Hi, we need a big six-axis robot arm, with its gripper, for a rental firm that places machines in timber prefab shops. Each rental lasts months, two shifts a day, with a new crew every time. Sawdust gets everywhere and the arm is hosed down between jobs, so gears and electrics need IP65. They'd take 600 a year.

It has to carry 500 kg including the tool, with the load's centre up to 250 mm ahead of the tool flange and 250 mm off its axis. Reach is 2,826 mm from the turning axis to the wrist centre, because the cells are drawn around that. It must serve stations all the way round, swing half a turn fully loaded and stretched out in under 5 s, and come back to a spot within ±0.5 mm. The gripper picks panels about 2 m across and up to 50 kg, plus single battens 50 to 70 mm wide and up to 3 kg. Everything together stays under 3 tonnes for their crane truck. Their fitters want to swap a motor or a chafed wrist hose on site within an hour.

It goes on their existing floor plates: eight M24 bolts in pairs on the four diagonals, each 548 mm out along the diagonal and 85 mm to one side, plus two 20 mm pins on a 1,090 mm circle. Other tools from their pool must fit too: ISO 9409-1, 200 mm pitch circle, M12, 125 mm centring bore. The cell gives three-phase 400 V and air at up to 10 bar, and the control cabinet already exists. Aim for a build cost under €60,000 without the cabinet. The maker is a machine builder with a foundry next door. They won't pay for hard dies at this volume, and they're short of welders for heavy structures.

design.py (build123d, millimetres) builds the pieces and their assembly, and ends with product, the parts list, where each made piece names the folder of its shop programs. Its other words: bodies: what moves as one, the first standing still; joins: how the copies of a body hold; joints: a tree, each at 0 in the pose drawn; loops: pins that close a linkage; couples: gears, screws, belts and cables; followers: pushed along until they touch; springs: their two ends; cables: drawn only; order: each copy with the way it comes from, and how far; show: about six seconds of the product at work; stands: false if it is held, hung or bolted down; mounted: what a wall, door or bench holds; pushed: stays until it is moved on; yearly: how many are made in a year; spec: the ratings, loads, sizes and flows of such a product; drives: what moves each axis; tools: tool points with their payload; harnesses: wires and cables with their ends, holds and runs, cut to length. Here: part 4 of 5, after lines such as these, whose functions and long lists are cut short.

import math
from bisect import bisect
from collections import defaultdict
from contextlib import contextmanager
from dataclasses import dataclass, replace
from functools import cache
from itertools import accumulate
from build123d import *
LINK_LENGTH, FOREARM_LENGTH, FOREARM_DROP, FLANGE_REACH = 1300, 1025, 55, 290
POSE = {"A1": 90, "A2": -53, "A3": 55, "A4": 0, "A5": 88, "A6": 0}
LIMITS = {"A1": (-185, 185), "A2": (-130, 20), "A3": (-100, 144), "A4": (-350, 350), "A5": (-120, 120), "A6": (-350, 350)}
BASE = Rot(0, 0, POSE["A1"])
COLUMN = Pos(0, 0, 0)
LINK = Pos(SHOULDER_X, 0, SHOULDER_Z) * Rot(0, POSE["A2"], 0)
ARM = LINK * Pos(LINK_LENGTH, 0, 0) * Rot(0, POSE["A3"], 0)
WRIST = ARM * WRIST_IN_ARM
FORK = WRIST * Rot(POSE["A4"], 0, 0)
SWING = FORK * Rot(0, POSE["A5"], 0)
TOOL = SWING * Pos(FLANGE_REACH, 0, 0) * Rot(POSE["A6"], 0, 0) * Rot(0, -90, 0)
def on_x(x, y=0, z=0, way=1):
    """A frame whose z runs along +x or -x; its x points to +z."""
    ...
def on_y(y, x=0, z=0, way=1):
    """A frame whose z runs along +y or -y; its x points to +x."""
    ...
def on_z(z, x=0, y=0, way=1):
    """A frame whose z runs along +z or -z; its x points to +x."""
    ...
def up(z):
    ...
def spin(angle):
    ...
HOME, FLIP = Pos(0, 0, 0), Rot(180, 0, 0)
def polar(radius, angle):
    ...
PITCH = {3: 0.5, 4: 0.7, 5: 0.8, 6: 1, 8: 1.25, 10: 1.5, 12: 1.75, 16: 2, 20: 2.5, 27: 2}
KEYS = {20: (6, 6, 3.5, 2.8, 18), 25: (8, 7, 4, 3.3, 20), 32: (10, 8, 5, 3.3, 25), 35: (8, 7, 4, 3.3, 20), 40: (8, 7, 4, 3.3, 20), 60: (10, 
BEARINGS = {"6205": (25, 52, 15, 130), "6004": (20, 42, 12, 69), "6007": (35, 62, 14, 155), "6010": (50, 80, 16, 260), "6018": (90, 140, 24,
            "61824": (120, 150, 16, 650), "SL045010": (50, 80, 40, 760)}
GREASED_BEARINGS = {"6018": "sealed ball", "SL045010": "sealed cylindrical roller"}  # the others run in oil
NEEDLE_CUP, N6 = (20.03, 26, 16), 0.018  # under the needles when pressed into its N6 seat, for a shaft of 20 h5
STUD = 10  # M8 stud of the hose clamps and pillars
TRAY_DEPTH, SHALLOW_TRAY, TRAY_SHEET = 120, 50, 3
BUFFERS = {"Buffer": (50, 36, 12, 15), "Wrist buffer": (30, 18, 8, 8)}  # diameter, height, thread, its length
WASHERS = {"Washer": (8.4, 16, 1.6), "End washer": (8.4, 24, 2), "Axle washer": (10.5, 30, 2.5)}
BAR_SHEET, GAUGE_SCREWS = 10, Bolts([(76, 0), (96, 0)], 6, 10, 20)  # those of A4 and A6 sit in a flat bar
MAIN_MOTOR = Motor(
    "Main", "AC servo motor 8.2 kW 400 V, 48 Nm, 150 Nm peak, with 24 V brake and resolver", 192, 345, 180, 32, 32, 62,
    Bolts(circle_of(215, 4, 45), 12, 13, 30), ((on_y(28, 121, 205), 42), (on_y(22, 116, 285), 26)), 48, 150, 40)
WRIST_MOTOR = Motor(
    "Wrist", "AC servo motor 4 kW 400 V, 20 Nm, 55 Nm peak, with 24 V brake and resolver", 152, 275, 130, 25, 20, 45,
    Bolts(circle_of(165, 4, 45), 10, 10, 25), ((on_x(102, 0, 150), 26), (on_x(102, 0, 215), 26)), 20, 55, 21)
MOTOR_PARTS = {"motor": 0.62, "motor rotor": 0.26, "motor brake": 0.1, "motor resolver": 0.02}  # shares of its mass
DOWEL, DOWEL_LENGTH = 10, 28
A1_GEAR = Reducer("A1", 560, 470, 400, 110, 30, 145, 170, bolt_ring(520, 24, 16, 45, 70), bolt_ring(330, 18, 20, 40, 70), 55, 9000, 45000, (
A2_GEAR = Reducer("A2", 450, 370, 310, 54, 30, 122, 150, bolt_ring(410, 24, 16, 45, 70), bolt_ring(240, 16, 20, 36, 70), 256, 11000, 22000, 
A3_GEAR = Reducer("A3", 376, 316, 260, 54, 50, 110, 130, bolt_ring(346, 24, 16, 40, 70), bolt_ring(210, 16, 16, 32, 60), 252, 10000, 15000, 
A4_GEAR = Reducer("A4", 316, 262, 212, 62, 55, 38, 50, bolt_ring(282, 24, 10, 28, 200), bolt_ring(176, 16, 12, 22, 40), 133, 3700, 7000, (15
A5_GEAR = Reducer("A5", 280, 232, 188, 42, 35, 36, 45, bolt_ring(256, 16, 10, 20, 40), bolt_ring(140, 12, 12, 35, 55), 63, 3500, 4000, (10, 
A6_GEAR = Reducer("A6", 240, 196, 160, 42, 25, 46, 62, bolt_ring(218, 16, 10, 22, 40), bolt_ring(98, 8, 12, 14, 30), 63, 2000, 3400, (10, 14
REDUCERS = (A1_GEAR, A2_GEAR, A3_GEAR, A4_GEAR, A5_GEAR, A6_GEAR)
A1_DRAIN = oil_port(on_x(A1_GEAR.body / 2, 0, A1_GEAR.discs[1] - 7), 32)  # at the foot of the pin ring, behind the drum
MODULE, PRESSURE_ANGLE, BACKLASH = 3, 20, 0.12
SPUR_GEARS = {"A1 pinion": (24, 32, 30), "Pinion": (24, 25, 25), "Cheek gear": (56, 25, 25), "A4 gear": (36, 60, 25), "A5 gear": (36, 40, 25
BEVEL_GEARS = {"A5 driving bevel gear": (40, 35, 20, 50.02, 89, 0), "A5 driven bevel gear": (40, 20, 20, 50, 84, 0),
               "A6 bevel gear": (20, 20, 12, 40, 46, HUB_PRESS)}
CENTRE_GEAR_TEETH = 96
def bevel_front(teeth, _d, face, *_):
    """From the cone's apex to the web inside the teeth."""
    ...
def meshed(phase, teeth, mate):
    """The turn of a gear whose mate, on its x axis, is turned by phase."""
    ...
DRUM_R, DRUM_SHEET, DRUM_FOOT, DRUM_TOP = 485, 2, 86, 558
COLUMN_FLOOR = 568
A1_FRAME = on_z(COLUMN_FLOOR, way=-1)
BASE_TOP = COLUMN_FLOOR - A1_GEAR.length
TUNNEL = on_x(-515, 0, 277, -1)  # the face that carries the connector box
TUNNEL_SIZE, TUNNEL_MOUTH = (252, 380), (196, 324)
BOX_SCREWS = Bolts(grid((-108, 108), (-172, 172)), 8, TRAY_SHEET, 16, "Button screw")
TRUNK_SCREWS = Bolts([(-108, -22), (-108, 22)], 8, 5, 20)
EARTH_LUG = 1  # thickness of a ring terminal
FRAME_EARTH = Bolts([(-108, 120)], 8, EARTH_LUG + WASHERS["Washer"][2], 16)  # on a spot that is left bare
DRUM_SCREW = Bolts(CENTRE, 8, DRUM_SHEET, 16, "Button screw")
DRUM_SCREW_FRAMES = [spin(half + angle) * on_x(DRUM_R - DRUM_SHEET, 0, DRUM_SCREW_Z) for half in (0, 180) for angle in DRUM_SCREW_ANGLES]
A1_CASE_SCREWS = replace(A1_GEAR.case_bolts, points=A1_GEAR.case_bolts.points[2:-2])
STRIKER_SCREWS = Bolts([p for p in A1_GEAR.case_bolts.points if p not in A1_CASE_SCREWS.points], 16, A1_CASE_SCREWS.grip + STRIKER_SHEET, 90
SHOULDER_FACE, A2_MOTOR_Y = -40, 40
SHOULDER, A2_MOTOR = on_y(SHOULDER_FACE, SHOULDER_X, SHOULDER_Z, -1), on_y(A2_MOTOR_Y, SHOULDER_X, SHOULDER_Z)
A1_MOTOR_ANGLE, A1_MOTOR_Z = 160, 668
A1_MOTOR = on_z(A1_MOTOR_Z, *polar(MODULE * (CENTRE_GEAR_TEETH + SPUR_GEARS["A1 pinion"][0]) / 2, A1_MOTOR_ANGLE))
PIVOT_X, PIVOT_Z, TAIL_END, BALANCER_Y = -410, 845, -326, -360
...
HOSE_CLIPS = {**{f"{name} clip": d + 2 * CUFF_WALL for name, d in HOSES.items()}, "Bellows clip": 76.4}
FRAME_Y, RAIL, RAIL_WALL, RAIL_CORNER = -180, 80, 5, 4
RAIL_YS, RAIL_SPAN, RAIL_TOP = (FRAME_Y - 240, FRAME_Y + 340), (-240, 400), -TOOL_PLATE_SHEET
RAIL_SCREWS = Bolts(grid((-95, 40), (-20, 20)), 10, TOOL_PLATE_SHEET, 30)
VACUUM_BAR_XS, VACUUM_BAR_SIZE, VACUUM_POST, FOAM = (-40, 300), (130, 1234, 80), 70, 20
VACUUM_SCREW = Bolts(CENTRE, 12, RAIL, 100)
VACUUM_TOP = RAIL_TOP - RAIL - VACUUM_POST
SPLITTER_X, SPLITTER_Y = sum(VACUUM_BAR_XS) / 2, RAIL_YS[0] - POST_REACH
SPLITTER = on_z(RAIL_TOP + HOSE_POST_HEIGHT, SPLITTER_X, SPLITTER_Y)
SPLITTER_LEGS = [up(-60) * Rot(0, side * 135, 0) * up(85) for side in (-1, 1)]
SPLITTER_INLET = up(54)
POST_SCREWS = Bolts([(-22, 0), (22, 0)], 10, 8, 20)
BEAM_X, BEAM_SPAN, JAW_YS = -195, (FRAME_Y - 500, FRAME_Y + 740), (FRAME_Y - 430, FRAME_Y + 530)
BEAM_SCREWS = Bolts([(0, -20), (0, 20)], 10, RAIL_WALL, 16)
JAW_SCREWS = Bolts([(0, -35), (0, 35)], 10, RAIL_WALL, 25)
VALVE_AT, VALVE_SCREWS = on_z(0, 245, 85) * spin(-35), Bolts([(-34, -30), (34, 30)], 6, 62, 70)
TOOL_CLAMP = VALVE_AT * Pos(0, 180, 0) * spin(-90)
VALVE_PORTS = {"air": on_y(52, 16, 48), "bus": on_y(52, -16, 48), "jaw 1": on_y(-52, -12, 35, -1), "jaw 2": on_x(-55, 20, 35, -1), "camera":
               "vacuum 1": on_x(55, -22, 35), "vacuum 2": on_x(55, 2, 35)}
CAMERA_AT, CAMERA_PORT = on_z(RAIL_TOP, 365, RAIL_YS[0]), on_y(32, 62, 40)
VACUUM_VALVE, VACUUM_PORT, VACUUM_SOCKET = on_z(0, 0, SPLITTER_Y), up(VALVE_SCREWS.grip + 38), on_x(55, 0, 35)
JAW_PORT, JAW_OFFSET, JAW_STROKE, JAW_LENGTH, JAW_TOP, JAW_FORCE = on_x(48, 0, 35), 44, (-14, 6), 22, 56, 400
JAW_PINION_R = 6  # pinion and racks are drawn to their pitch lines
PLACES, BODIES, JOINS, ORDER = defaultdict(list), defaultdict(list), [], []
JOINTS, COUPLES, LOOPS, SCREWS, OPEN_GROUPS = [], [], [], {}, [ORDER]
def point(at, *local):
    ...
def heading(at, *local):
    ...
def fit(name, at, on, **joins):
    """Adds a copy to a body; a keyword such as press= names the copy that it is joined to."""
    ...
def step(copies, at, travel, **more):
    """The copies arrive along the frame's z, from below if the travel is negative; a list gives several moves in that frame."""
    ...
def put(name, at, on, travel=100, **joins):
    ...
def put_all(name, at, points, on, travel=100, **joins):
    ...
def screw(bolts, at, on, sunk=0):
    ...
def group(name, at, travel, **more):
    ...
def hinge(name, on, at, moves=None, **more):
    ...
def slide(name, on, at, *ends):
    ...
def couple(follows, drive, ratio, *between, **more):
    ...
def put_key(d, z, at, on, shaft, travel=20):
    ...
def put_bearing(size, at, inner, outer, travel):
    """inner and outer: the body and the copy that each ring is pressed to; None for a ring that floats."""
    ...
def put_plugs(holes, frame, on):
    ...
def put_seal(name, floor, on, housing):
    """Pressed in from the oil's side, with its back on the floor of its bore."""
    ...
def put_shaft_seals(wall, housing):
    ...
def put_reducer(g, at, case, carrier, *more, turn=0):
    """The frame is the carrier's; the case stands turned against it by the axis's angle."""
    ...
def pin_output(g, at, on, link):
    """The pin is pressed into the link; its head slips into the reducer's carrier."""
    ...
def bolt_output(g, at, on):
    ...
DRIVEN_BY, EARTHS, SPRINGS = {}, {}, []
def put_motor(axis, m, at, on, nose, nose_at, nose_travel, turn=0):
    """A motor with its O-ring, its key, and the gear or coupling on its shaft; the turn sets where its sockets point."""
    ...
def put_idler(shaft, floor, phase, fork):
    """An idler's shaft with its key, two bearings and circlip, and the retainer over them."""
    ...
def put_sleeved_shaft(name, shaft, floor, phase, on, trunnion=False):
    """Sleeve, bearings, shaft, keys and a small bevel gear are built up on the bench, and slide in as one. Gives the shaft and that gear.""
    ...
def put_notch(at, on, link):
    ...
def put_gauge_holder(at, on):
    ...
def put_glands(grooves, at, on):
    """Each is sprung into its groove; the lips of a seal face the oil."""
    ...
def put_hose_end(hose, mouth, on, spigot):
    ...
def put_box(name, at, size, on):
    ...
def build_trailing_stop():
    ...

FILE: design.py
def build_base_and_column():
    pin_output(A1_GEAR, BASE * A1_FRAME, "base", put("Base frame", BASE, "base"))
    build_trailing_stop()
    with group("column", HOME, 300):
        column = put("Column", COLUMN, "column")
        put("A1 tube seal", on_z(A1_MOTOR_Z - TUBE_SEAL_DEPTH), "column", 600, press=column)
        with group("A1 reducer", A1_FRAME, 200):
            rings = [fit(f"A1 input bearing {ring} ring", A1_FRAME * up(A1_GEAR.rear), on) for ring, on in (("inner", "A1 input"), ("outer", "base"))]
            put_reducer(A1_GEAR, A1_FRAME * spin(-POSE["A1"]), "column", "base", *rings)
            with group("centre gear", A1_FRAME, -100):  # its bearing is pressed on at the bench; the outer ring then slides into the column's H7 seat
                centre_gear = put("A1 centre gear", A1_FRAME * spin(-A1_MOTOR_ANGLE + meshed(A1_MOTOR_ANGLE, CENTRE_GEAR_TEETH, 24)), "A1 input")
                put_bearing("61824", A1_FRAME * up(-CENTRE_BEARING_DEPTH), ("A1 input", centre_gear), ("column", None), -60)
        screw(A1_CASE_SCREWS, A1_FRAME, "column")
        put("Stop striker", A1_FRAME * up(A1_CASE_SCREWS.grip), "column", 150)
        screw(STRIKER_SCREWS, A1_FRAME, "column")
        put_plugs(A1_DRAIN, PLACES["A1 reducer case"][0], "column")
        put("Guide tube", on_z(BASE_TOP), "base", -300, press="A1 reducer carrier-1")
    bolt_output(A1_GEAR, BASE * A1_FRAME, "base")
    hinge("A1 input", "column", up(COLUMN_FLOOR))
    couple("A1 input", "A1", A1_GEAR.ratio, centre_gear, "A1 reducer carrier-1", unit=True)
    for holes in COLUMN_PLUGS:
        put_plugs(holes, COLUMN, "column")
    with group("cable mast", HOME, 600):
        put("Cable mast", MAST, "column")
        put("Trunk clamp", HOLDS["mast"], "column")
        put("Lock nut", HOLDS["mast"] * up(-BRACKETS["Cable mast"].sheet) * FLIP, "column", 30)
    screw(MAST_SCREWS, MAST_FOOT, "column")
    put("Trunk clamp", HOLDS["floor"], "column", [(0, 0, 60), (100, 60, 0), (0, 0, 220), (-40, 100, 0), (0, 0, 400)])
    pinion = put_motor("A1", MAIN_MOTOR, A1_MOTOR, "column", "A1 pinion", A1_MOTOR * up(-MAIN_MOTOR.tip), -60)
    couple("A1 rotor", "A1 input", -CENTRE_GEAR_TEETH / 24, pinion, centre_gear)
    for frame in A2_BUFFERS:
        put("Buffer", frame, "column", 40)
    for frame in COLUMN_CARTRIDGES:
        put("Zeroing cartridge", frame, "column", 50)
    put("Pivot pin", TAIL, "column", 130, press=column)


def pin_gear_case(face, arm):
    (x0, y0), (x1, y1) = GEAR_CASE_DOWELS
    put("Dowel", face * Pos(x0, y0, -DOWEL_LENGTH / 2), "forearm", press=arm)
    put("Diamond pin", face * Pos(x1, y1, 0) * spin(math.degrees(math.atan2(y1 - y0, x1 - x0))) * FLIP, "forearm", -40, press=arm)


def build_link_and_forearm():
    put_reducer(A2_GEAR, LINK * LINK_FOOT, "column", "link", turn=POSE["A2"])
    screw(A2_GEAR.case_bolts, SHOULDER, "column")
    with group("link", SHOULDER, 600):
        link = put("Link arm", LINK, "link")
        for frame in LINK_NOTCHES:
            put_notch(LINK * frame, "link", link)
        for g, hub in ((A2_GEAR, LINK_FOOT), (A3_GEAR, LINK_HEAD)):
            pin_output(g, LINK * hub, "link", link)
    bolt_output(A2_GEAR, LINK * LINK_FOOT, "link")
    gear = put_motor("A2", MAIN_MOTOR, A2_MOTOR * spin(90), "column", "A2 input gear", SHOULDER * spin(-90), 60)
    couple("A2 rotor", "A2", A2_GEAR.ratio, gear, "A2 crank-1", unit=True)
    with group("forearm", ARM * A3_MOTOR, 300):
        arm = put("Forearm", ARM, "forearm")
        put_seal("A3 shaft seal", ARM * ELBOW * up(-A3_SEAL_DEPTH), "forearm", arm)
        put_shaft_seals(ARM * ARM_BACK, arm)
        pin_gear_case(ARM * ARM_BACK, arm)
        for holes in (ARM_PLUGS, *A3_OIL_PORTS):
            put_plugs(holes, ARM, "forearm")
        put_reducer(A3_GEAR, LINK * LINK_HEAD, "forearm", "link", turn=-POSE["A3"])
        screw(A3_GEAR.case_bolts, ARM * ELBOW, "forearm")
        for frame in A3_BUFFERS:
            put("Buffer", ARM * frame, "forearm", 40)
        put("Zeroing cartridge", ARM * ARM_CARTRIDGE, "forearm", 50)
        put("Forearm cover", ARM * HAND_HOLE, "forearm")
        screw(HAND_COVER_SCREWS, ARM * HAND_HOLE, "forearm")
    bolt_output(A3_GEAR, LINK * LINK_HEAD, "link")
    gear = put_motor("A3", MAIN_MOTOR, ARM * A3_MOTOR * spin(-90), "forearm", "A3 input shaft", ARM * ELBOW * spin(90), 60)
    couple("A3 rotor", "A3", A3_GEAR.ratio, gear, "A3 crank-1", unit=True)


def connecting_frame(k):
    """The line of the upper or lower connecting shaft, turned by half a tooth."""
    return WRIST * on_x(0, 0, k * SHAFT_PITCH) * spin(meshed(0, 24, 36))


def put_connecting_shaft(axis, k, spacer):
    name, at = f"{axis} connecting shaft", connecting_frame(k)
    d, rear, front, _ = CONNECTING_SHAFTS[name]
    with group(name, at, 900):
        shaft = put(name, at * up(rear), name)
        put_bearing("6205", at * up(HOUSING_FLOOR - 15), (name, shaft), ("forearm", "Wrist housing-1"), 100)
        put(spacer, at * up(HOUSING_FLOOR), name)
        put_key(d, front - GEAR_WIDTH / 2, at, name, shaft)
        pinion = put("Pinion", at * up(front - GEAR_WIDTH), name, press=shaft)
    put_bearing("6205", at * up(ARM_REAR - FOREARM_LENGTH), (name, shaft), ("forearm", None), -100)
    put("Spacer", at * up(rear + GEAR_WIDTH), name, -100)
    put_key(d, rear + GEAR_WIDTH / 2, at, name, shaft)
    hinge(name, "forearm", at * up(HOUSING_FLOOR))
    return pinion, put("Pinion", at * up(rear), name, -100, press=shaft)


def build_wrist():
    # The wrist is a differential: the A5 train also turns with A4, and the A6 train with A4 and A5. Each couple names its main drive only
    line, housing = WRIST * on_x(0), ARM * ARM_NOSE
    put_shaft_seals(housing * up(HOUSING_WALL), put("Wrist housing", housing, "forearm"))
    for port in HOUSING_PORTS:
        put_plugs(port, housing, "forearm")
    put_notch(housing * A4_NOTCH, "forearm", "Wrist housing-1")
    pinions = {"A5": put_connecting_shaft("A5", -1, "Spacer")}
    with group("hollow shaft", line, 200):
        hollow = put("Hollow shaft", line, "hollow shaft")
        put("Needle bearing", line * up(HOLLOW_START), "hollow shaft", -40, press=hollow)
        put("Needle bearing", line * up(HOLLOW_STEPS[-1][1] - NEEDLE_CUP[2]), "hollow shaft", 40, press=hollow)
        put_bearing("6007", line * up(HOLLOW_START), ("hollow shaft", hollow), ("forearm", "Wrist housing-1"), -40)
        put_key(*HOLLOW_KEYS[0], line, "hollow shaft", hollow)
        put("A5 gear", line * up(A5_GEAR_X), "hollow shaft", 230, press=hollow)
    pinions["A4"] = put_connecting_shaft("A4", 1, "Long spacer")
    with group("A4 reducer", line, 250):
        put_reducer(A4_GEAR, WRIST * A4_FRAME, "forearm", "fork", fit("A4 input shaft", line, "A4 input"))
        put_key(60, A4_GEAR_X + GEAR_WIDTH / 2, line, "A4 input", "A4 input shaft-1")
        put("A4 gear", line * up(A4_GEAR_X), "A4 input", -60, press="A4 input shaft-1")
    screw(WRIST_SCREWS, housing, "forearm")
    put_key(*HOLLOW_KEYS[1], line, "hollow shaft", hollow)
    hinge("A4 input", "forearm", WRIST * A4_FRAME)
    hinge("hollow shaft", "fork", line * up(NECK_FLOOR))
    couple("A4 input", "A4", -A4_GEAR.ratio, "A4 input shaft-1", "A4 reducer carrier-1", unit=True)
    build_fork(line)

    back = ARM * ARM_BACK
    put("Gear case", back, "forearm")
    screw(GEAR_CASE_SCREWS, back, "forearm")
    for port in GEAR_CASE_PORTS:
        put_plugs(port, back, "forearm")
    for axis, driven in (("A4", "A4 input"), ("A5", "hollow shaft")):
        at, (front, rear) = back * WRIST_MOTORS[axis], pinions[axis]
        couple(f"{axis} connecting shaft", driven, -36 / 24, front, f"{axis} gear-1")
        couple(f"{axis} rotor", f"{axis} connecting shaft", 1, put_motor(axis, WRIST_MOTOR, at, "forearm", "Pinion", at * up(-WRIST_MOTOR.tip), -60, 90), rear)
    put_motor("A6", WRIST_MOTOR, back * WRIST_MOTORS["A6"], "forearm", "Shaft coupling", line * up(REAR_GEAR_X), 60, 90)


def put_a6_connecting_shaft(line):
    name = "A6 connecting shaft"
    d, rear, front, tip = CONNECTING_SHAFTS[name]
    with group(name, line, 1100):
        shaft = put(name, line * up(rear), "A6 rotor")
        put_key(d, front - GEAR_WIDTH / 2, line, "A6 rotor", shaft)
        gear = put("A6 bevel gear", FORK * on_x(CROSS_X, way=-1), "A6 rotor", -130, press=shaft)
    put_key(d, rear + GEAR_WIDTH / 2, line, "A6 rotor", shaft, [(0, 0, 6), (-60, 0, 0)])
    put_bearing("6004", line * up(front + tip - 12), ("A6 rotor", shaft), ("fork", "Neck cover-1"), 40)
    return gear


def build_fork(line):
    fork, apex = fit("Wrist fork", FORK, "fork"), FORK * on_x(CROSS_X, way=-1)
    driver = fit("A5 driving bevel gear", apex, "hollow shaft")
    with group("fork", line, 200):  # the bevel gear is pressed into its bearing at the bench, and slides onto the hollow shaft's key with the fork
        step([fork], line, 0)
        pin_output(A4_GEAR, FORK * A4_FRAME, "fork", fork)
        put_bearing("6010", FORK * A4_FRAME * A4_GEAR.output, ("hollow shaft", driver), ("fork", fork), -60)
        step([driver], line, 500)
        for port in FORK_PORTS:
            put_plugs(port, FORK, "fork")
    bolt_output(A4_GEAR, FORK * A4_FRAME, "fork")
    put_gauge_holder(FORK * A4_HOLDER, "fork")
    drivers = {"A5": ("hollow shaft", driver)}
    phases, trains = {}, {}
    for axis, side, bevel in (("A5", 1, "A5 driven bevel gear"), ("A6", -1, "A6 bevel gear")):
        cross, idler, phase = f"{axis} cross shaft", f"{axis} idler", 180 / BEVEL_GEARS[bevel][0]
        floor, turn = FORK * station(CROSS_X, side), meshed(phase, 56, 24)
        if axis == "A5":  # this gear is held in the open neck while its shaft slides in; the key for its screw passes the opposite bore
            apex = floor * up(-CHEEK_FLOOR) * spin(phase)
            driven = fit(bevel, apex, cross)
            step([driven], line, 200)
            shaft, _ = put_sleeved_shaft(cross, cross, floor, phase, "fork")
            web = apex * up(bevel_front(*BEVEL_GEARS[bevel])) * FLIP
            put("End washer", web, cross, 260)
            screw(END_SCREW, web, cross)
        else:
            drivers["A6"] = ("A6 rotor", put_a6_connecting_shaft(line))
            shaft, driven = put_sleeved_shaft(cross, cross, floor, phase, "fork")
        couple(drivers[axis][0], cross, side, drivers[axis][1], driven)
        gears = [put("Pinion", floor * spin(phase) * up(COLLAR), cross, press=shaft)]
        shaft = put_idler(idler, FORK * station(IDLER_X, side), turn, fork)
        gears.append(put("Cheek gear", FORK * station(IDLER_X, side) * spin(turn) * up(COLLAR), idler, press=shaft))
        couple(cross, idler, -56 / 24, *gears)
        phases[axis], trains[axis] = meshed(turn, 56, 56), gears[1]
    neck = FORK * on_x(NECK_FRONT)
    put("Neck cover", neck, "fork", [(0, 0, 15), (300, 0, 0)])
    screw(NECK_COVER_SCREWS, neck, "fork")
    put_all("Wrist buffer", neck * up(NECK_COVER_SCREWS.grip), WRIST_BUFFERS, "fork")

    with group("swing", line, 400):
        driven = build_swing(phases)
    left, right = FORK * station(0, 1), FORK * station(0, -1)
    shafts = {"A5": put_sleeved_shaft("A5 input shaft", "A5 input", left, phases["A5"], "fork")[0]}
    shafts["A6"], driver = put_sleeved_shaft("A6 cross shaft", "A6 transfer", right, phases["A6"], "fork", trunnion=True)
    pin_output(A5_GEAR, FORK * A5_FRAME, "fork", fork)  # through the cheek, once sleeve and trunnion have centred the swing
    bolt_output(A5_GEAR, FORK * A5_FRAME, "fork")
    couple("A6 transfer", "A6 input", -1, driver, driven)
    put("Short zeroing cartridge", FORK * FORK_CARTRIDGE, "fork", 80)
    for axis, on, floor in (("A5", "A5 input", left), ("A6", "A6 transfer", right)):
        couple(f"{axis} idler", on, -1, put("Cheek gear", floor * spin(phases[axis]) * up(COLLAR), on, press=shafts[axis]), trains[axis])
        put("Wrist cover", floor * up(CHEEK_OUT - CHEEK_FLOOR), "fork")
        screw(COVER_SCREWS, floor * up(CHEEK_OUT - CHEEK_FLOOR), "fork")


def build_swing(phases):
    swing, phase = put("Swing housing", SWING, "swing"), 90 + meshed(phases["A6"] + POSE["A5"], 20, 20)
    put("Trunnion seal", SWING * SWING_SEATS[1].at * up(-38), "swing", 80, press=swing)
    put_bearing("6018", SWING * on_y(SWING_RIGHT), ("fork", None), ("swing", swing), -60)
    for holes in (SWING_PLUGS, *SWING_PORTS):
        put_plugs(holes, SWING, "swing")
    put_notch(SWING * A5_NOTCH, "swing", swing)
    _, bevel = put_sleeved_shaft("A6 input shaft", "A6 input", SWING * A6_STATION, phase, "swing")
    put_reducer(A6_GEAR, SWING * A6_FRAME, "swing", "flange", fit("A6 eccentric", SWING * A6_FRAME * spin(phase), "A6 input"))
    screw(A6_GEAR.case_bolts, SWING * A6_FRAME, "swing")
    with group("tool flange", SWING * A6_FRAME, 100):
        pin_output(A6_GEAR, SWING * A6_FRAME, "flange", put("Tool flange", SWING * A6_FRAME * A6_GEAR.output, "flange"))
    bolt_output(A6_GEAR, SWING * A6_FRAME, "flange")
    put_notch(SWING * A6_FRAME * A6_GEAR.output * A6_NOTCH, "flange", "Tool flange-1")
    put_gauge_holder(SWING * A6_HOLDER, "swing")
    eccentric = fit("A5 eccentric", FORK * A5_FRAME * spin(phases["A5"]), "A5 input")
    put_reducer(A5_GEAR, FORK * A5_FRAME, "swing", "fork", eccentric, fit("A5 reducer cover", SWING * A5_FRAME, "swing"), turn=POSE["A5"])
    screw(A5_GEAR.case_bolts, SWING * A5_FRAME, "swing")
    couple("A5 input", "A5", A5_GEAR.ratio + 1, eccentric, "A5 reducer cover-1", unit=True)
    couple("A6 input", "A6", -A6_GEAR.ratio, "A6 eccentric-1", "A6 reducer carrier-1", unit=True)
    return bevel


def build_counterbalance():
    pivot = on_y(BALANCER_Y, PIVOT_X, PIVOT_Z, -1) * spin(BALANCER_SLOPE)
    eye = pivot * Pos(BALANCER_LENGTH, 0, 0) * spin(180)
    with group("counterbalance", TAIL, 300, turn={"at": point(pivot), "axis": heading(pivot), "angle": 28}):
        put("Cylinder head", BALANCER, "cylinder")
        put_glands(ROD_GLANDS, BALANCER, "cylinder")
        for z in BANJO_GROOVES:
            put("Manifold seal", BALANCER * up(z + GROOVE_WIDTH / 2), "cylinder")
        manifold = BALANCER * up(MANIFOLD_START)
        put("Manifold", manifold, "cylinder")
        put("Ring nut", manifold * up(MANIFOLD_DEPTH), "cylinder")
        with group("piston", BALANCER, -300):
            put("Piston rod", ROD, "rod")
            piston = ROD * up(ROD_SHOULDER - PISTON_LENGTH)
            put("Piston thread seal", ROD * up(ROD_SHOULDER - GROOVE_WIDTH / 2), "rod", -60)
            put("Piston", piston, "rod", -60)
            put_glands(PISTON_GLANDS[::-1], piston, "rod")
        put("Tube seal", BALANCER * up(TUBE_GROOVE + GROOVE_WIDTH / 2), "cylinder", -400)
        put("Cylinder tube", BALANCER, "cylinder", -400)
        put("Cylinder bottom", BALANCER, "cylinder", -60)
        step([fit("Cylinder eye", pivot, "cylinder")], BALANCER, -60)
        with group("bellows", BALANCER, 200):
            bellows = put("Bellows", BALANCER * up(BELLOWS_START), "cylinder", press="Cylinder head-1")
            put("Bellows clip", BALANCER * up(BELLOWS_START + 6), "cylinder", -30, clamp=bellows)
        step([fit("Rod eye", eye, "rod")], BALANCER, 60)
        put_bearing("SL045010", pivot * up(-20), ("column", "Pivot pin-1"), ("cylinder", "Cylinder eye-1"), 80)
        put_bearing("SL045010", eye * up(-20), ("link", None), ("rod", "Rod eye-1"), 80)
        put_all("Accumulator", manifold * FLIP, MANIFOLD_HOLES[-1].points, "cylinder", 60)
        for name, frame in zip(("Pressure gauge", "Safety valve"), MANIFOLD_ENDS):
            put(name, manifold * frame, "cylinder", 60)
    put("Pivot cap", pivot * up(20), "column")
    screw(PIVOT_SCREW, pivot * up(19.5), "column")
    put("Link pin", LINK * LUG, "link", 160, press="Link arm-1")
    screw(LINK_PIN_SCREWS, LINK * LUG, "link")
    hinge("cylinder", "column", pivot, range=[-24, 8])
    LOOPS.append({"between": ["rod", "link"], "at": point(eye), "axis": heading(eye)})
    rear = BALANCER_LENGTH + ROD_SHOULDER - PISTON_LENGTH
    JOINTS.append({"name": "rod", "type": "slide", "on": "cylinder", "moves": "rod", "at": point(BALANCER, 0, 0, GLAND_START + 20), "axis": heading(BALANCER),
                   "range": [CYLINDER_BOTTOM[-1][1] - rear, TUBE_END - PISTON_LENGTH - rear]})


def build_covers_and_boxes():
    for name, angle in (("Front drum", 0), ("Rear drum", 180)):
        half = BASE * spin(angle)
        with group(name.lower(), half * on_x(0), 600):
            put("Drum lid", half * up(DRUM_TOP), "base", weld=put(name, half, "base"))
    for frame in DRUM_SCREW_FRAMES:
        screw(DRUM_SCREW, BASE * frame, "base")
    with group("trunk bracket", BASE * TUNNEL, 200):
        put("Trunk bracket", TRUNK, "base")
        put("Trunk clamp", HOLDS["trunk"], "base")
        put("Lock nut", HOLDS["trunk"] * up(-BRACKETS["Trunk bracket"].sheet) * FLIP, "base", 30)
    screw(TRUNK_SCREWS, BASE * TUNNEL, "base")
    put_all("Pillar", BASE * TUNNEL, BOX_SCREWS.points, "base")
    put("Connector box gasket", BASE * TUNNEL, "base", 150, glue="Base frame-1")
    put_all("Washer", BASE * TUNNEL * up(EARTH_LUG), FRAME_EARTH.points, "base")
    screw(FRAME_EARTH, BASE * TUNNEL, "base")
    EARTHS["frame earth"] = BODIES["base"][-1], BASE * TUNNEL * on_x(*FRAME_EARTH.points[0])
    back = put("Resolver box back", DUCT, "column")
    put_all("Short pillar", DUCT * up(TRAY_SHEET), RESOLVER_BOX_SCREWS.points, "column")
    put("Resolver box gasket", DUCT * up(TRAY_SHEET), "column", glue=back)
    for name, at, travel in (("Shoulder cover", FOOT_COVER, [(0, 0, 4), (5, -45, 0), (0, 0, 250)]), ("Elbow cover", HEAD_COVER, 150)):
        put(name, at, "link", travel)
        screw(ROUND_COVERS[name][1], at, "link")

def shut_boxes():
    """After the harnesses are laid."""
    panel = BASE * PANEL
    with group("connector box", BASE * TUNNEL, 200):
        put_box("Connector box", panel, TUNNEL_SIZE, "base")
        for x, y in SOCKETS.values():
            put("Socket", panel * Pos(x, y, 0) * FLIP, "base")
            screw(SOCKET_SCREWS, panel * Pos(x, y, 0) * FLIP, "base")
            put_all("Socket nut", panel * Pos(x, y, TRAY_SHEET), SOCKET_SCREWS.points, "base", 30)
        screw(EARTH_SCREW, panel * Pos(*EARTH_BOLT, TRAY_SHEET) * FLIP, "base")
        EARTHS["earth"] = BODIES["base"][-1], panel * EARTH_RING * on_x(0)
        put("Nut", panel * Pos(*EARTH_BOLT, TRAY_SHEET), "base")
        for z in (-WASHERS["Washer"][2], EARTH_LUG):
            put("Washer", panel * EARTH_RING * up(z), "base")
        put("Nut", panel * EARTH_RING * up(EARTH_LUG + WASHERS["Washer"][2]), "base")
        put("Air service box", panel * AIR_PORT, "base")
        screw(AIR_BOX_SCREWS, panel * AIR_BOX_WALL, "base")
    screw(BOX_SCREWS, panel * up(TRAY_SHEET) * FLIP, "base")
    step([fit("Connector hood", at, "base", snap=f"Socket-{k}") for k, at in enumerate(PLACES["Socket"], 1)], BASE * TUNNEL, 60)
    put("Cable entry", DUCT, "column", snap="Resolver box back-1")
    with group("resolver box", DUCT, 200):
        put_all("Standoff", RESOLVER_BOX, BOARD_SCREWS.points, "column", -30, press=put_box("Resolver box", RESOLVER_BOX, DUCT_SIZE, "column"))
        put("Resolver board", RESOLVER_BOX * up(STANDOFF_LENGTH), "column", 150)
        screw(BOARD_SCREWS, RESOLVER_BOX * up(STANDOFF_LENGTH), "column")
    screw(RESOLVER_BOX_SCREWS, RESOLVER_BOX * up(TRAY_SHEET) * FLIP, "column")
    put("Slack box lid", ARM * SLACK_BOX * up(SLACK_DEPTH), "forearm")
    screw(SLACK_LID_SCREWS, ARM * SLACK_BOX * up(SLACK_DEPTH), "forearm")


def put_return_spring(floor, y):
    """The guide goes in at the box's mouth and through the yoke; the seat then presses the spring onto it."""
    rear, front, start = (floor * on_x(x, y, SPRING_Z) for x in (*GUIDE_ENDS, SPRING_START))
    with group(f"spring guide {len(SPRINGS) + 1}", rear, SLACK_SIZE[0] + 20):
        guide = put("Spring guide", rear * up(INSERT_FLANGE), "forearm")
        for end in (rear, front * FLIP):
            put("Tube insert", end, "forearm", -40, press=guide)
    screw(GUIDE_SCREWS[0], rear * FLIP, "forearm")
    spring = put("Return spring", start, "forearm", SPRING_FITTED + 30)
    step([fit("Spring seat", floor * Pos(SEAT_X, y, 0) * spin(180), "forearm")], front, SPRING_SEAT.foot + 20)
    screw(GUIDE_SCREWS[1], front, "forearm")
    SPRINGS.append({"copy": spring, "from": ["slack carriage", point(start)], "to": ["forearm", point(front)]})


def build_slack_box():
    box = ARM * SLACK_BOX
    floor = box * up(TRAY_SHEET)
    carriage = floor * Pos(ROLLER_X, 0, 0)
    axle = carriage * up(CARRIAGE_TOP)
    with group("slack box", box, 100):
        put("Slack box", box, "forearm")
        step([fit("Slide rail", floor, "forearm"), fit("Slide carriage", carriage, "slack carriage")], box, 150)
        screw(SLIDE_SCREWS, floor * FLIP, "forearm")
    screw(SLACK_FLOOR_SCREWS, box, "forearm", TRAY_DEPTH)
    put_all("Pillar", floor, SLACK_PILLARS, "forearm", 150)
    step([fit("Supply socket", SUPPLY_COUPLING, "forearm"), fit("Supply guide", floor * Pos(*SLACK_CLAMPS[1], 0), "forearm")], box, 150)
    put_all("Nut", box * FLIP, [(x, -y) for x, y in (*SLACK_PILLARS, *SLACK_CLAMPS)], "forearm", 30)
    step([fit("Supply plug", SUPPLY_COUPLING, "forearm")], SUPPLY_COUPLING * SUPPLY_OUT, 40)
    put("Conduit roller", axle, "conduit roller", 150)
    put("Roller axle", axle, "slack carriage", 150)
    put("Spring yoke", axle * Pos(-YOKE_REACH, 0, AXLE_COLLAR[1]), "slack carriage")
    put("Axle washer", axle * up(AXLE_COLLAR[1] + YOKE_SHEET), "slack carriage")
    screw(AXLE_SCREW, axle, "slack carriage")
    for y in SPRING_YS:
        put_return_spring(floor, y)
    screw(SEAT_SCREWS, floor * FLIP, "forearm")
    slide("slack carriage", "forearm", carriage * on_x(0, 0, 5), 0, ROLLER_TRAVEL)
    hinge("conduit roller", "slack carriage", axle * up(ROLLER[2] / 2))


def build_hose_carriers():
    for name, frame in (("Supply flange", SUPPLY_OUTLET), ("Cable flange", MOTOR_OUTLET)):
        put(name, frame, "column")
        screw(OUTLET_SCREWS, frame, "column")
    with group("column clamps", SIDE_LUG, 150):
        put("Column clamp bar", SIDE_LUG, "column")
        put("Cable clamp", HOLDS["cable column"], "column")
    screw(SIDE_LUG_SCREWS, SIDE_LUG, "column")
    for name, at, on in (("Clamp bar", LINK * CLAMP_BARS[0], "link"), ("Clamp bar", LINK * CLAMP_BARS[1], "link"), ("Forearm clamp bar", ARM * ARM_BAR, "forearm")):
        put(name, at, on)
        screw(CLAMP_BAR_SCREWS, at, on)
    for hold, on in (("supply column", "column"), ("vacuum column", "column"), ("supply low", "link"), ("vacuum low", "link"), ("supply high", "link"),
                     ("vacuum high", "link"), ("cable shoulder", "link"), ("cable elbow", "link"), ("supply forearm", "forearm"), ("cable forearm", "forearm")):
        put(f"{hold.split()[0].title()} clamp", HOLDS[hold], on)
    for frame in BOX_POSTS:
        put("Slack box bar", ARM * frame, "forearm")
        screw(BOX_POST_SCREWS, ARM * frame, "forearm")
    put("Lead clamp", HOLDS["riser"], "forearm", 40)
    build_slack_box()
    blower = put("Vacuum blower", BLOWER, "column")
    screw(BLOWER_SCREWS, BLOWER, "column")
    put_hose_end("Hose", BLOWER * BLOWER_PORT, "column", blower)


def put_parallel_gripper(k, at):
    names, frames = (f"jaw {k}", f"counter jaw {k}"), [at * spin(way) * Pos(0, JAW_OFFSET, 0) for way in (0, 180)]
    parts = [fit("Parallel gripper", at, "flange"), *[fit("Gripper jaw", frame, name) for name, frame in zip(names, frames)]]
    pinion = fit("Gripper pinion", at, f"jaw pinion {k}")
    step([*parts, pinion], at, 100)
    screw(JAW_SCREWS, at * FLIP, "flange", RAIL)
    for name, frame, way in zip(names, frames, (0, 180)):
        put("Gripper finger", frame * up(JAW_TOP) * spin(way), name)
        screw(FINGER_SCREWS, frame * up(JAW_TOP), name)
        slide(name, "flange", frame * on_y(0, 0, 38), *JAW_STROKE)
    hinge(f"jaw pinion {k}", "flange", at * up(30))
    couple(f"jaw pinion {k}", names[0], math.degrees(1 / JAW_PINION_R), pinion, parts[1], unit=True)
    couple(names[1], f"jaw pinion {k}", math.radians(JAW_PINION_R), parts[2], pinion, unit=True)
    DRIVEN_BY[names[0]] = parts[:2]


def build_gripper():
    put("Tool pin", TOOL * Pos(*TOOL_PIN[0], -15), "flange", -50, press="Tool flange-1")
    with group("gripper frame", TOOL, -200):
        put("Gripper beam", TOOL * on_z(RAIL_TOP + RAIL / 2, BEAM_X), "flange")
        for k, at in enumerate(JAWS, 1):
            put_parallel_gripper(k, at)
        for y in RAIL_YS:
            put("Cross rail", TOOL * on_z(RAIL_TOP - RAIL / 2, 0, y), "flange", -100)
            screw(BEAM_SCREWS, TOOL * on_z(RAIL_TOP, BEAM_X, y), "flange", RAIL)
        put("Centring ring", TOOL, "flange", press=put("Tool plate", TOOL * up(RAIL_TOP), "flange"))
        for y in RAIL_YS:
            screw(RAIL_SCREWS, TOOL * on_z(RAIL_TOP, 0, y), "flange")
    screw(TOOL_SCREWS, TOOL * FLIP, "flange")
    for x, way in zip(VACUUM_BAR_XS, (0, 180)):
        step([fit(name, TOOL * on_z(VACUUM_TOP, x), "flange") for name in ("Vacuum bar", "Vacuum foam")], TOOL, -100)
        for y in RAIL_YS:
            screw(VACUUM_SCREW, TOOL * on_z(RAIL_TOP - RAIL, x, y), "flange")
        at = TOOL * on_z(VACUUM_TOP, x) * VACUUM_VALVE * spin(way)
        valve = put("Vacuum valve", at, "flange")
        screw(VALVE_SCREWS, at, "flange")
        put_hose_end("Branch", at * VACUUM_PORT, "flange", valve)
    put("Hose post", HOSE_POST, "flange")
    screw(POST_SCREWS, TOOL * on_z(RAIL_TOP, SPLITTER_X, RAIL_YS[0]), "flange")
    clamp = put("Vacuum clamp", HOSE_POST * on_x(0, 0, HOSE_POST_HEIGHT, -1), "flange")
    splitter = put("Hose splitter", TOOL * SPLITTER, "flange", -90, clamp=clamp)
    for hose, mouth in (("Hose", SPLITTER_INLET), *[("Branch", leg * spin(-90)) for leg in SPLITTER_LEGS]):
        put_hose_end(hose, TOOL * SPLITTER * mouth, "flange", splitter)
    put("Valve terminal", TOOL * VALVE_AT, "flange")
    screw(VALVE_SCREWS, TOOL * VALVE_AT, "flange")
    put("Supply clamp", HOLDS["supply tool"], "flange")
    put("Camera", TOOL * CAMERA_AT, "flange")
    put("Timber panel", TOOL * up(VACUUM_TOP - VACUUM_BAR_SIZE[2] - FOAM), "flange", -100)


MAST = on_z(MAST_FOOT.position.Z, 0, CLAMPS["Trunk clamp"][1]) * spin(90)
TRUNK = BASE * TUNNEL * Plane((-76, 0, 5), (0, 0, -1), (-1, 0, 0)).location
FOOT_COVER, HEAD_COVER = LINK * LINK_FOOT * up(FOOT_RIM), LINK * LINK_HEAD * up(HEAD_RIM)
HOSE_POST = TOOL * on_z(RAIL_TOP, SPLITTER_X, SPLITTER_Y + CLAMPS["Vacuum clamp"][1]) * spin(90)
JAWS = [TOOL * on_z(RAIL_TOP + RAIL, BEAM_X, y) for y in JAW_YS]
SUPPLY_COUPLING = ARM * SLACK_BOX * on_z(TRAY_SHEET, *SLACK_CLAMPS[0])
# The foot of each ring clamp.
HOLDS = {
    "trunk": TRUNK * on_z(0, TRUNK_REACH, way=-1),
    "mast": MAST * on_x(0, 0, MAST_HEIGHT, -1),
    "floor": FLOOR_CLAMP,
    "riser": ARM * BOX_POSTS[0] * RISER_STUD.at,
    "supply tool": TOOL * TOOL_CLAMP,
    "vacuum column": SIDE_LUG * on_z(BAR_SHEET, *SIDE_BAR_STUDS[0]),
    "supply column": SIDE_LUG * on_z(BAR_SHEET, *SIDE_BAR_STUDS[1]),
    "cable column": SIDE_LUG * on_z(0, *SIDE_BAR_STUDS[2], -1),
    **{f"{hose} {level}": LINK * bar * on_z(BAR_SHEET, *stud) for level, bar in zip(("low", "high"), CLAMP_BARS) for hose, stud in zip(("supply", "vacuum"), CLAMP_BAR_STUDS)},
    "cable shoulder": FOOT_COVER * on_z(COVER_SHEET, *FOOT_COVER_STUD),
    "cable elbow": HEAD_COVER * on_z(COVER_SHEET, *HEAD_COVER_STUD),
    **{f"{hose} forearm": ARM * ARM_BAR * on_z(BAR_SHEET, *stud) for hose, stud in zip(("supply", "cable"), ARM_BAR_STUDS)},
}
AXES = {"A1": ("base", "column", A1_FRAME), "A2": ("column", "link", LINK * on_y(SHOULDER_FACE)), "A3": ("link", "forearm", ARM * on_y(ELBOW_FACE)),
        "A4": ("forearm", "fork", WRIST * A4_FRAME), "A5": ("fork", "swing", FORK * A5_FRAME), "A6": ("swing", "flange", SWING * A6_FRAME)}
# The ranges are the bare arm's. With the gripper on, the controller keeps it and its panel clear of the arm, and A4 and A6 within half a turn
# Buffers lie beyond the ranges of A1, A2, A3 and A5.
for axis_name, (parent, child, axis_frame) in AXES.items():
    hinge(axis_name, parent, axis_frame, child, range=[limit - POSE[axis_name] for limit in LIMITS[axis_name]])
build_base_and_column()
build_link_and_forearm()
build_wrist()
build_counterbalance()
build_covers_and_boxes()
build_hose_carriers()
build_gripper()
shut_boxes()

# ---------------------------------------------------------------- Wiring

# The cabinet feeds every rail through the four sockets on the base:
#   X301  three servo drives, 3 x 400 V, 18 A each in the mean (24 A in one that holds the full load): motors A1 to A3, and their 24 V brakes of 1.5 A
#   X304  three servo drives, 3 x 400 V, 10 A each in the mean: motors A4 to A6, and their 24 V brakes of 1 A
#   X31   24 V, 0.5 A and RS-485: the resolver board, which excites and reads the six resolvers and temperature sensors
#   X71   3 x 400 V, 3.5 A for the blower; 24 V, 1.5 A and fieldbus for the valve terminal, which feeds the camera and the two vacuum valves and reads their switches
# The protective earth goes from the sockets to the base frame, to the connector box, and in each power cable to its motor.
# The trunk is clamped untwisted at A1 = 0; its 640 mm on the axis then take 290 degrees a metre, so its cables are of the torsion grade for 360.
# The stop button is the cabinet's: it takes the torque off the drives and the 24 V off the brakes, which then close.


def plug(on, by, at, **more):
    return {"on": on, "by": by, "at": point(at), "out": heading(at), "row": heading(at, 1, 0, 0), **more}


def clamped(*names):
    """The ring clamps of these names, as holds."""
    return {name: {"by": f"{kind}-{k}", "at": point(at, 0, 0, height), "along": heading(at, 1, 0, 0)}
            for name in names for kind, (_, height) in CLAMPS.items() for k, at in enumerate(PLACES[kind], 1) if at is HOLDS[name]}


def breakout(at, place, along):
    return {"at": point(at, *place), "along": heading(at, *Vector(along).normalized())}


def led(at, *points):
    return [point(at, *p) for p in points]


def cable(kind, d, start, end, nets, colours, amps, first_pin=1):
    cores = [[net, str(first_pin + k), str(1 + k), colour, load] for k, (net, colour, load) in enumerate(zip(nets, colours, amps))]
    return {"kind": kind, "d": d, "from": start, "to": end, "cores": cores}


PHASES, SIGNALS = ("black", "brown", "grey", "green-yellow"), ("white", "brown", "green", "yellow", "grey", "pink", "blue", "red")
TORSION_CABLE = "screened robot cable, torsion 360 deg/m"


def motor_cables(k, axis):
    size, d, socket, amps, brake = (6, 13.5, "X301", 18, 1.5) if k < 3 else (2.5, 10.2, "X304", 10, 1)
    nets = [f"{axis} {core}" for core in ("U", "V", "W")] + ["PE", f"{axis} brake +", f"{axis} brake -"]
    return [cable(f"6x{size} {TORSION_CABLE}", d, socket, f"{axis} power", nets, (*PHASES, "red 0.75 mm2", "blue 0.75 mm2"), (amps, amps, amps, 0, brake, brake), 1 + 6 * (k % 3)),
            cable("8x0.25 screened robot cable", 6.8, f"J{k + 1}", f"{axis} resolver", resolver_nets(k + 1), SIGNALS, [0.05] * 8)]


def tool_supply(bus, air, first_pin=1):
    """The fieldbus cable and the air hose, each between two ends."""
    return [cable(f"4x0.5 {TORSION_CABLE}", 6.5, *bus, ("Tool 24V", "Tool 0V", "Tool A", "Tool B"), SIGNALS, (1.5, 1.5, 0.05, 0.05), first_pin),
            {"kind": "PU hose 12x8", "d": 12, "from": air[0], "to": air[1]}]


# The tool's conduit bows down beside the wrist; turns of A4 and A6 draw more of it from the slack box.
WRIST_BOW = [(80, 250, 460), (380, 380, 340), (650, 520, 190), (660, 480, 70), (450, 370, 50)]


def arm_harness():
    ends = {name: plug(f"Socket-{k}", "ferrule", at * up(-20) * FLIP, pitch=4.5) for k, (name, at) in enumerate(zip(SOCKETS, PLACES["Socket"]), 1)}
    ends |= {f"J{k}": {"board": "Resolver board-1", "ref": f"J{k}", "keyed": "coded housing"} for k in range(1, 8)}
    for g in REDUCERS:
        motor, m = DRIVEN_BY[g.axis][0], MAIN_MOTOR if g.sun else WRIST_MOTOR
        for use, (mouth, d) in zip(("power", "resolver"), m.sockets):
            ends[f"{g.axis} {use}"] = plug(motor, "M40" if d > 40 else "M23", PLACES[motor[:-2]][int(motor[-1]) - 1] * mouth, keyed=f"{use} insert, lead cut to length",
                                           fitted_in_place=g.axis > "A2")
    ends |= {name: plug(stud, "ring M8", at) for name, (stud, at) in EARTHS.items()}
    ends |= {"air in": plug("Air service box-1", "fitting", BASE * PANEL * AIR_PORT * up(-22) * FLIP), "blower": plug("Vacuum blower-1", "M12 power", BLOWER * BLOWER_SOCKET),
             "coupling": plug("Supply plug-1", "heavy-duty", SUPPLY_COUPLING * SUPPLY_IN, drawn="Supply socket-1", fitted_in_place=True)}
    holds = clamped("trunk", "mast", "floor", "riser", *[name for name in HOLDS if name.startswith(("supply", "cable")) and name != "supply tool"])
    holds |= {name.lower(): {"by": f"{name}-1", "at": point(PLACES[name][0], 0, 0, 17), "along": [0, -1, 0]} for name in ("Supply flange", "Cable flange")}
    holds |= {"head": breakout(COLUMN, (0, 0, 925), (0, 0, 1)), "drop": breakout(COLUMN, (215, 60, 860), (0, 0, -1)), "duct": breakout(COLUMN, (-130, -110, 697), (-1, 0, 0)),
              "board": breakout(COLUMN, (-340, -110, 682), (-1, 0, 0)), "elbow": breakout(ARM, (293, 30, 186), (0, 1, 0)),
              **{f"{axis} branch": breakout(ARM, (-450, 270, 205 - MOTOR_PITCH * k), (0, 0, -1)) for k, axis in enumerate(WRIST_MOTORS)}}
    runs = [
        *[[name, length, "trunk"] for name, length in zip((*SOCKETS, "air in"), (310, 280, 280, 310, 285))], ["earth", 120, "X71"], ["frame earth", 220, "X301"],
        ["trunk", 1230, [0, -190, 185], [0, -20, 240], [0, 0, 480], "mast", 43, "head"],
        {"via": ["head", 400, [100, 30, 1030], "drop", 415, [170, -50, 725], "floor", 111, "duct", 215, "board"], "cover": "sleeve"},
        *[["board", 165, point(DUCT, x, y, -12), point(DUCT, x, y, 8), f"J{k}"] for k, (x, y) in enumerate(ENTRY_HOLES, 1)],
        ["head", 585, [10, 90, 1030], [20, 250, 1010], [-20, 290, 910], "A1 power"], ["drop", 465, [170, 130, 960], [30, 230, 955], "A1 resolver"],
        ["head", 575, [70, 60, 1040], [210, 190, 980], "A2 power"], ["drop", 445, [230, 140, 960], [300, 290, 945], "A2 resolver"],
        ["head", 995, [0, 90, 1130], [90, 360, 1235], [185, 625, 1190], "blower"],
        {"via": ["duct", 295, [-265, -150, 696], "cable flange"], "cover": "ties"}, ["duct", 375, [-335, -150, 686], "supply flange"],
        {"via": ["cable flange", 510, [-270, -410, 660], [-130, -455, 650], "cable column", 820, [330, -400, 790], [470, -330, 980], "cable shoulder", 1150,
                 *led(LINK, (350, -330, 0), (700, -350, 0), (1050, -390, 0)), "cable elbow", 850, *led(ARM, (113, -420, 112), (255, -330, 193)), "cable forearm"], "cover": "conduit 36"},
        {"via": ["cable forearm", 60, "elbow", 555, *led(ARM, (200, 130, 215), (40, 100, 265)), "riser", 400, *led(ARM, (-370, 190, 290)), "A4 branch", 164, "A6 branch", 164, "A5 branch"],
         "cover": "sleeve"},
        ["elbow", 470, *led(ARM, (260, 300, 140)), "A3 power"], ["elbow", 570, *led(ARM, (250, 370, 135)), "A3 resolver"],
        *[[f"{axis} branch", length, f"{axis} {use}"] for axis in WRIST_MOTORS for use, length in (("power", 155), ("resolver", 170))],
        {"via": ["supply flange", 680, [-390, -430, 630], [-270, -545, 565], [-90, -550, 610], "supply column", 1020, [277, -500, 715], [428, -490, 790], [537, -515, 1007],
                 "supply low", 742, "supply high", 1200, [1289, -500, 2037], [1550, -450, 2150], [1660, -300, 2210], "supply forearm", 1180,
                 *led(ARM, (400, 300, 200), (560, 620, 230), (750, 560, 320)), "coupling"], "cover": "conduit 50"},
    ]
    cables = [
        *[c for k, axis in enumerate(AXES) for c in motor_cables(k, axis)],
        cable(f"4x0.5 {TORSION_CABLE}", 6.5, "X31", "J7", DATA_NETS, SIGNALS, (0.5, 0.5, 0.05, 0.05)),
        cable(f"4x1.5 {TORSION_CABLE}", 8.5, "X71", "blower", ("Blower U", "Blower V", "Blower W", "PE"), PHASES, (3.5, 3.5, 3.5, 0)),
        *tool_supply(("X71", "coupling"), ("air in", "coupling"), 5),
    ]
    wires = [["PE", "earth.1", "X71.9", "6 mm2 green-yellow"], ["PE", "frame earth.1", "X301.19", "6 mm2 green-yellow"]]
    return {"name": "Arm", "after": "Vacuum blower-1", "ends": ends, "holds": holds, "runs": runs, "cables": cables, "wires": wires}


def wrist_harness():
    """The loop that wears first. It is changed alone, at its plug in the slack box."""
    ends = {"coupling": plug("Supply socket-1", "heavy-duty", SUPPLY_COUPLING * SUPPLY_OUT, drawn="Supply plug-1"),
            **{name: plug("Valve terminal-1", by, TOOL * VALVE_AT * VALVE_PORTS[name]) for name, by in (("air", "fitting"), ("bus", "M12 4"))}}
    loop = ["coupling", 3700, *led(ARM, (-75, 410, 369), (-180, 365, 369), (-215, 265, 369), (-180, 165, 369), (-75, 120, 369), (400, 123, 369), (560, 123, 369), (800, 170, 290)),
            *led(TOOL, *WRIST_BOW), "supply tool"]
    return {"name": "Wrist", "after": "Camera-1", "ends": ends, "holds": clamped("supply tool"), "cables": tool_supply(("coupling", "bus"), ("coupling", "air")),
            "runs": [{"via": loop, "cover": "conduit 50"}, ["supply tool", 131, "air"], ["supply tool", 90, "bus"]]}


HOSE_TIES = [((-305, -603, 482), (-300, -551, 643)), ((-235, -605, 481), (-235, -577, 640)), ((-130, -595, 494), (-135, -578, 647))]  # middle of duct and conduit


def suction_hoses():
    """The wire-wound duct from the blower to the splitter, through its three rings, and the two branches to the vacuum bars."""
    # It is a self-retracting stretch hose with swivel cuffs. The arch to the tool is 1.7 m at rest and draws out to 4 m; its ends part by 2.1 m at most.
    def ring(on, name):
        hold = clamped(name)[name]
        return [on, hold["at"], hold["along"]]

    def spigot(on, at, way):
        return [on, point(at), heading(at, 0, 0, way)]

    loop = ([-110, 560, 1300], [-360, 380, 1190], [-540, 150, 1035], [-616, -200, 783], [-539, -440, 579], [-358, -590, 490], [-151, -600, 490])
    arch = (("link", [1278, -520, 2187]), ("forearm", [1542, -520, 2290]), ("forearm", [1870, -540, 2288]), ("forearm", [2225, -560, 2216]), ("flange", [2385, -576, 2140]))
    main = [spigot("column", BLOWER * BLOWER_PORT, 1), *[["column", p] for p in loop], ring("column", "vacuum column"), ["column", [290, -600, 658]], ["column", [420, -610, 848]],
            ["link", [470, -570, 1079]], ring("link", "vacuum low"), ring("link", "vacuum high"), *map(list, arch), spigot("flange", TOOL * SPLITTER * SPLITTER_INLET, -1)]
    branches = [[spigot("flange", TOOL * SPLITTER * leg, 1), spigot("flange", valve * VACUUM_PORT, -1)] for leg, valve in zip(SPLITTER_LEGS, PLACES["Vacuum valve"])]
    return [{"d": d, "finish": "#d4ab92 rubber", "through": way} for d, way in zip((CLAMPS["Vacuum clamp"][0], 50, 50), (main, *branches))]


def hose_ties():
    """Three cable ties hang the duct's lowest loop from the supply conduit."""
    for hose, conduit in HOSE_TIES:
        span = Vector(conduit) - Vector(hose)
        at, r = Plane(hose, span, span.cross(Vector(0, 1, 0))).location, HOSES["Hose"] / 2 + 3
        loop = [polar(r, angle) for angle in (180, 225, 270)] + [(span.length + x, y) for x, y in (polar(r + 3, angle) for angle in range(-90, 91, 45))]
        yield {"d": 4, "finish": "black plastic", "through": [["column", point(at, x, y, 0)] for x, y in (*loop, *[(x, -y) for x, y in loop[2::-1]])]}


def lead(name, start, way, end, kind, d, **more):
    """One ready-made cable or hose."""
    return {"name": name, "ends": {"a": start, "b": end}, "runs": [["a", *way, "b"]], "cables": [{"kind": kind, "d": d, "from": "a", "to": "b", **more}]}


def gripper_leads():
    valves = TOOL * VALVE_AT
    for k, way in enumerate(([845, *led(TOOL, (140, -70, 25), (60, -300, 30), (10, -560, 85))], [425]), 1):
        yield lead(f"Jaw hose {k}", plug("Valve terminal-1", "fitting", valves * VALVE_PORTS[f"jaw {k}"]), way, plug(f"Parallel gripper-{k}", "fitting", JAWS[k - 1] * JAW_PORT), "PU hose 8x6", 8)
    for k, (at, x, length) in enumerate(zip(PLACES["Vacuum valve"], (120, 140), (780, 805)), 1):
        yield lead(f"Vacuum valve cable {k}", plug("Valve terminal-1", "M12 4", valves * VALVE_PORTS[f"vacuum {k}"], keyed="lead cut to length"),
                   [length, *led(TOOL, (x + 225, -70, -40), (x + 90, -230, -130), (x, -440, -135))], plug(f"Vacuum valve-{k}", "M12 4", at * VACUUM_SOCKET), "sensor cable", 5, amps=0.3)
    yield lead("Camera cable", plug("Valve terminal-1", "M12 8", valves * VALVE_PORTS["camera"]), [470, *led(TOOL, (200, -110, 20), (380, -240, 20))],
               plug("Camera-1", "M12 8", TOOL * CAMERA_AT * CAMERA_PORT), "Cat6", 6.5, amps=0.2)


def cabinet_cables():
    for k, (name, at) in enumerate(zip(SOCKETS, PLACES["Socket"]), 1):
        kind, d, amps = ("grey motor cable", 22, 24) if k < 3 else ("black control cable", 12, 3.5)
        yield lead(f"Cabinet cable {name}", plug(f"Socket-{k}", "heavy-duty", at * HOOD_OUTLET, drawn=f"Connector hood-{k}", amps=40), [370],
                   {"by": "open", "at": point(at, -300, 0, 300), "out": heading(at, 0, 0, -1)}, kind, d, amps=amps)


HARNESSES = [arm_harness(), wrist_harness(), *gripper_leads(), *cabinet_cables()]

# ---------------------------------------------------------------- Parts list

WHITE, BLACK, GRAPHITE, STEEL = "#eceeec paint", "#1c1d1f paint", "#3d4043 paint", "steel"
IRON, CAST_ALUMINIUM, ALLOY_STEEL, MILD_STEEL = "ductile iron", "aluminium A356", "alloy steel 42CrMo4", "mild steel S235"


def made(material, finish, *names, **more):
    return {name: {"folder": name.lower().replace(" ", "_"), "material": material, "finish": finish, **more} for name in names}


def bought(what, finish, grams, material="steel", **more):
    return {"bought": what, "finish": finish, "grams": round(grams), "material": material, **more}


def thread(d, z0, z1, male=True, at=HOME, fine=0):
    return {"male": male, "d": d, "pitch": fine or PITCH.get(d, 2), "from": point(at, 0, 0, z0), "to": point(at, 0, 0, z1)}


def threads(*groups):
    return [thread(h.d, 0, -h.thread, False, h.at * Pos(x, y, 0), h.fine) for h in groups for x, y in h.points]


def reducer_pieces(g):
    inner = {"bought": g.label, "finish": STEEL, "material": "steel"}
    parts = {"reducer case": bought(g.label, WHITE, 1000 * g.kg[0]), "reducer carrier": bought(g.label, STEEL, 1000 * g.kg[1], threads=threads(g.output_bolts.tapped(g.output))),
             "main seal": inner | {"finish": "black rubber", "material": "rubber FKM"}, **{part: inner for part in ("main bearing", "cycloid disc", *REDUCER_INPUTS[g.axis])}}
    if g is A1_GEAR:
        parts["reducer case"]["threads"] = threads(A1_DRAIN)
    return {f"{g.axis} {part}": piece for part, piece in parts.items()}


REDUCER_INPUTS = {"A1": ("crank", "centre gear", "input bearing inner ring", "input bearing outer ring"), "A2": ("crank", "input gear"),
                  "A3": ("crank", "input shaft"), "A4": ("input shaft",), "A5": ("eccentric", "reducer cover"), "A6": ("eccentric",)}
VACUUM_BAR = "vacuum area gripper 1234 x 130 with sealing foam and a check valve in each cell"
GRIPPER = f"parallel gripper 130 with air cylinder, rack and pinion, spring closed, {JAW_FORCE} N, with proximity sensors"
SLIDE = "low-profile linear guide 80 with carriage and end stops"
PIECES = {
    **made(IRON, WHITE, "Base frame", "Column", "Link arm", "Wrist fork", "Swing housing"),
    **made(CAST_ALUMINIUM, WHITE, "Forearm", "Wrist housing", "Wrist cover"),
    **made("aluminium 6061-T6", WHITE, "Gear case", "Neck cover"),
    **made("aluminium 5052-H32", WHITE, *ROUND_COVERS),
    **made("aluminium 5052-H32", GRAPHITE, "Slack box", "Slack box lid", "Resolver box", "Resolver box end", "Resolver box back", "Forearm cover"),
    **made("aluminium 6061-T6", "aluminium", "Tool plate", "Cross rail", "Gripper beam"),
    **made("case-hardening steel 16MnCr5", STEEL, *SPUR_GEARS, "A6 connecting shaft"),
    **made(ALLOY_STEEL, STEEL, "A4 connecting shaft", "A5 connecting shaft", *WRIST_SHAFTS, "Hollow shaft", "Trunnion", "Pivot pin"),
    **made(ALLOY_STEEL, "blackened steel", "Tool flange", "Link pin", "Trailing stop", "Stop striker"),
    **made("steel C45", STEEL, *SLEEVES),
    **made("steel C45", "blackened steel", "Notch post", "Centring ring", "Roller axle"),

    **made("steel DC01", STEEL, *SHIMS),
    **made(MILD_STEEL, STEEL, *SPACERS, "Guide tube", "Bearing retainer"),
    **made(MILD_STEEL, BLACK, "Front drum", "Rear drum", "Drum lid", "Connector box", "Connector box end", *BRACKETS, *FLAT_BARS),
    **made("structural steel S355", BLACK, "Slack box bar"),
    **made("steel C45", GRAPHITE, "Pivot cap"),
    **made(IRON, GRAPHITE, "Manifold", "Stop track"),
    **made(IRON, GRAPHITE, "Cylinder eye", threads=threads(eye_thread(EYES["Cylinder eye"][2]))),
    **made(IRON, GRAPHITE, "Rod eye", threads=threads(eye_thread(EYES["Rod eye"][2]))),
    **made(ALLOY_STEEL, GRAPHITE, "Cylinder bottom", threads=[thread(EYE_THREAD, 50, 76), thread(BOTTOM_THREAD, 92, 106)]),
    # The tube is quenched and tempered to a yield of at least 650 MPa
    **made(ALLOY_STEEL, GRAPHITE, "Cylinder tube", threads=[thread(BOTTOM_THREAD, TUBE_START, 107, False), thread(HEAD_THREAD, HEAD_START + 2, TUBE_SPIGOT)]),
    **made("steel C45", GRAPHITE, "Cylinder head", threads=[thread(HEAD_THREAD, HEAD_START, TUBE_SPIGOT - 3, False), thread(NUT_THREAD, NUT_START, NUT_END)]),
    **made("steel C45", GRAPHITE, "Ring nut", threads=[thread(NUT_THREAD, 0, 24, False)]),
    **made("steel C45", STEEL, "Piston", threads=[thread(EYE_THREAD, 0, PISTON_LENGTH - GROOVE_WIDTH, False)]),
    **made(ALLOY_STEEL, "chrome", "Piston rod", threads=[thread(EYE_THREAD, -594, -568), thread(EYE_THREAD, -84, -54)]),
    **made("FR4", "green plastic", "Resolver board"),
    **made(MILD_STEEL, BLACK, "Spring yoke", "Spring seat"),
    **made("stainless steel 304", "stainless steel", "Spring guide"),
    **made("spring steel", "blackened steel", "Return spring"),
    **{name: piece for g in REDUCERS for name, piece in reducer_pieces(g).items()},
    **{f"{m.kind} {part}": bought(m.label, "#2a2c2e paint" if part == "motor" else STEEL, 1000 * m.kg * share)
       for m in (MAIN_MOTOR, WRIST_MOTOR) for part, share in MOTOR_PARTS.items()},
    **{name: bought(f"hardened mitre bevel gear, module {MODULE}, {teeth} teeth, bore {d}", STEEL, 0.85 * teeth**2) for name, (teeth, d, *_) in BEVEL_GEARS.items()},
    **{f"Bearing {size} {ring} ring": bought(f"{GREASED_BEARINGS.get(size, 'ball')} bearing {size}", STEEL, sizes[3] * share)
       for ring, share in (("inner", 0.3), ("outer", 0.7)) for size, sizes in BEARINGS.items()},
    **{f"Bearing 6205 {ring} ring": {"bought": "BEARING 6205"} for ring in ("inner", "outer")},
    **{name: {"bought": f"{'ISO4762' if b.kind == 'Screw' else 'ISO7380'} M{b.d}x{b.length}"} for name, b in SCREWS.items()},
    **{f"Key {w}x{h}x{length}": bought(f"parallel key DIN 6885 A {w}x{h}x{length}", STEEL, w * h * length / 135) for w, h, _, _, length in KEYS.values()},
    **{name: {"bought": f"ORING {d}x3", "material": "rubber NBR"} for name, d in O_RINGS.items()},
    **{name: bought(f"hinged ring clamp {d} with M8 stud", "#303234 plastic", 2.5 * d, "PA6", threads=[thread(8, 0, -STUD)]) for name, (d, _) in CLAMPS.items()},
    **{name: bought(f"polyurethane buffer {d}x{h} M{m}", "black rubber", 1.5 * d, "TPU", threads=[thread(m, 0, -stud)]) for name, (d, h, m, stud) in BUFFERS.items()},
    "Needle bearing": bought("drawn-cup needle bearing HK2016", STEEL, 18),
    **{name: bought(f"slit PTFE-bronze guide ring {2 * face:g} x {width} x 1.55", "#6b5a45 plastic", 6, "PTFE", flexible=True) if "guide" in name else
       bought(f"polyurethane U-cup {name.lower()} {2 * face:g} x {2 * root:g} x {width}, 400 bar", "#2f5fa8 rubber", 8, "TPU") for name, (face, root, width) in GLANDS.items()},
    **{name: bought(f"worm-drive hose clip DIN 3017 for {d:.0f} mm", "zinc steel", 25) for name, d in HOSE_CLIPS.items()},
    **{f"{name} cuff": bought(f"swivel cuff of the polyurethane suction stretch hose {d}", "#d4ab92 rubber", 35, "TPU") for name, d in HOSES.items()},
    **{f"{box} box gasket": bought("self-adhesive EPDM sponge strip {} x {}, joined to a frame".format(*GASKET_STRIP), "black rubber", 8, "foam") for box in ("Connector", "Resolver")},
    "Cable entry": bought("split cable entry plate for seven cables, IP65", "black rubber", 60, "rubber EPDM"),
    "Washer": {"bought": "ISO7089 M8"},
    "End washer": bought("large washer ISO 7093 8", STEEL, 6),
    "Axle washer": bought("large washer ISO 7093 10", "zinc steel", 12),
    "Slide rail": bought(SLIDE, "aluminium", 1050, "aluminium", threads=threads(SLIDE_THREADS)),
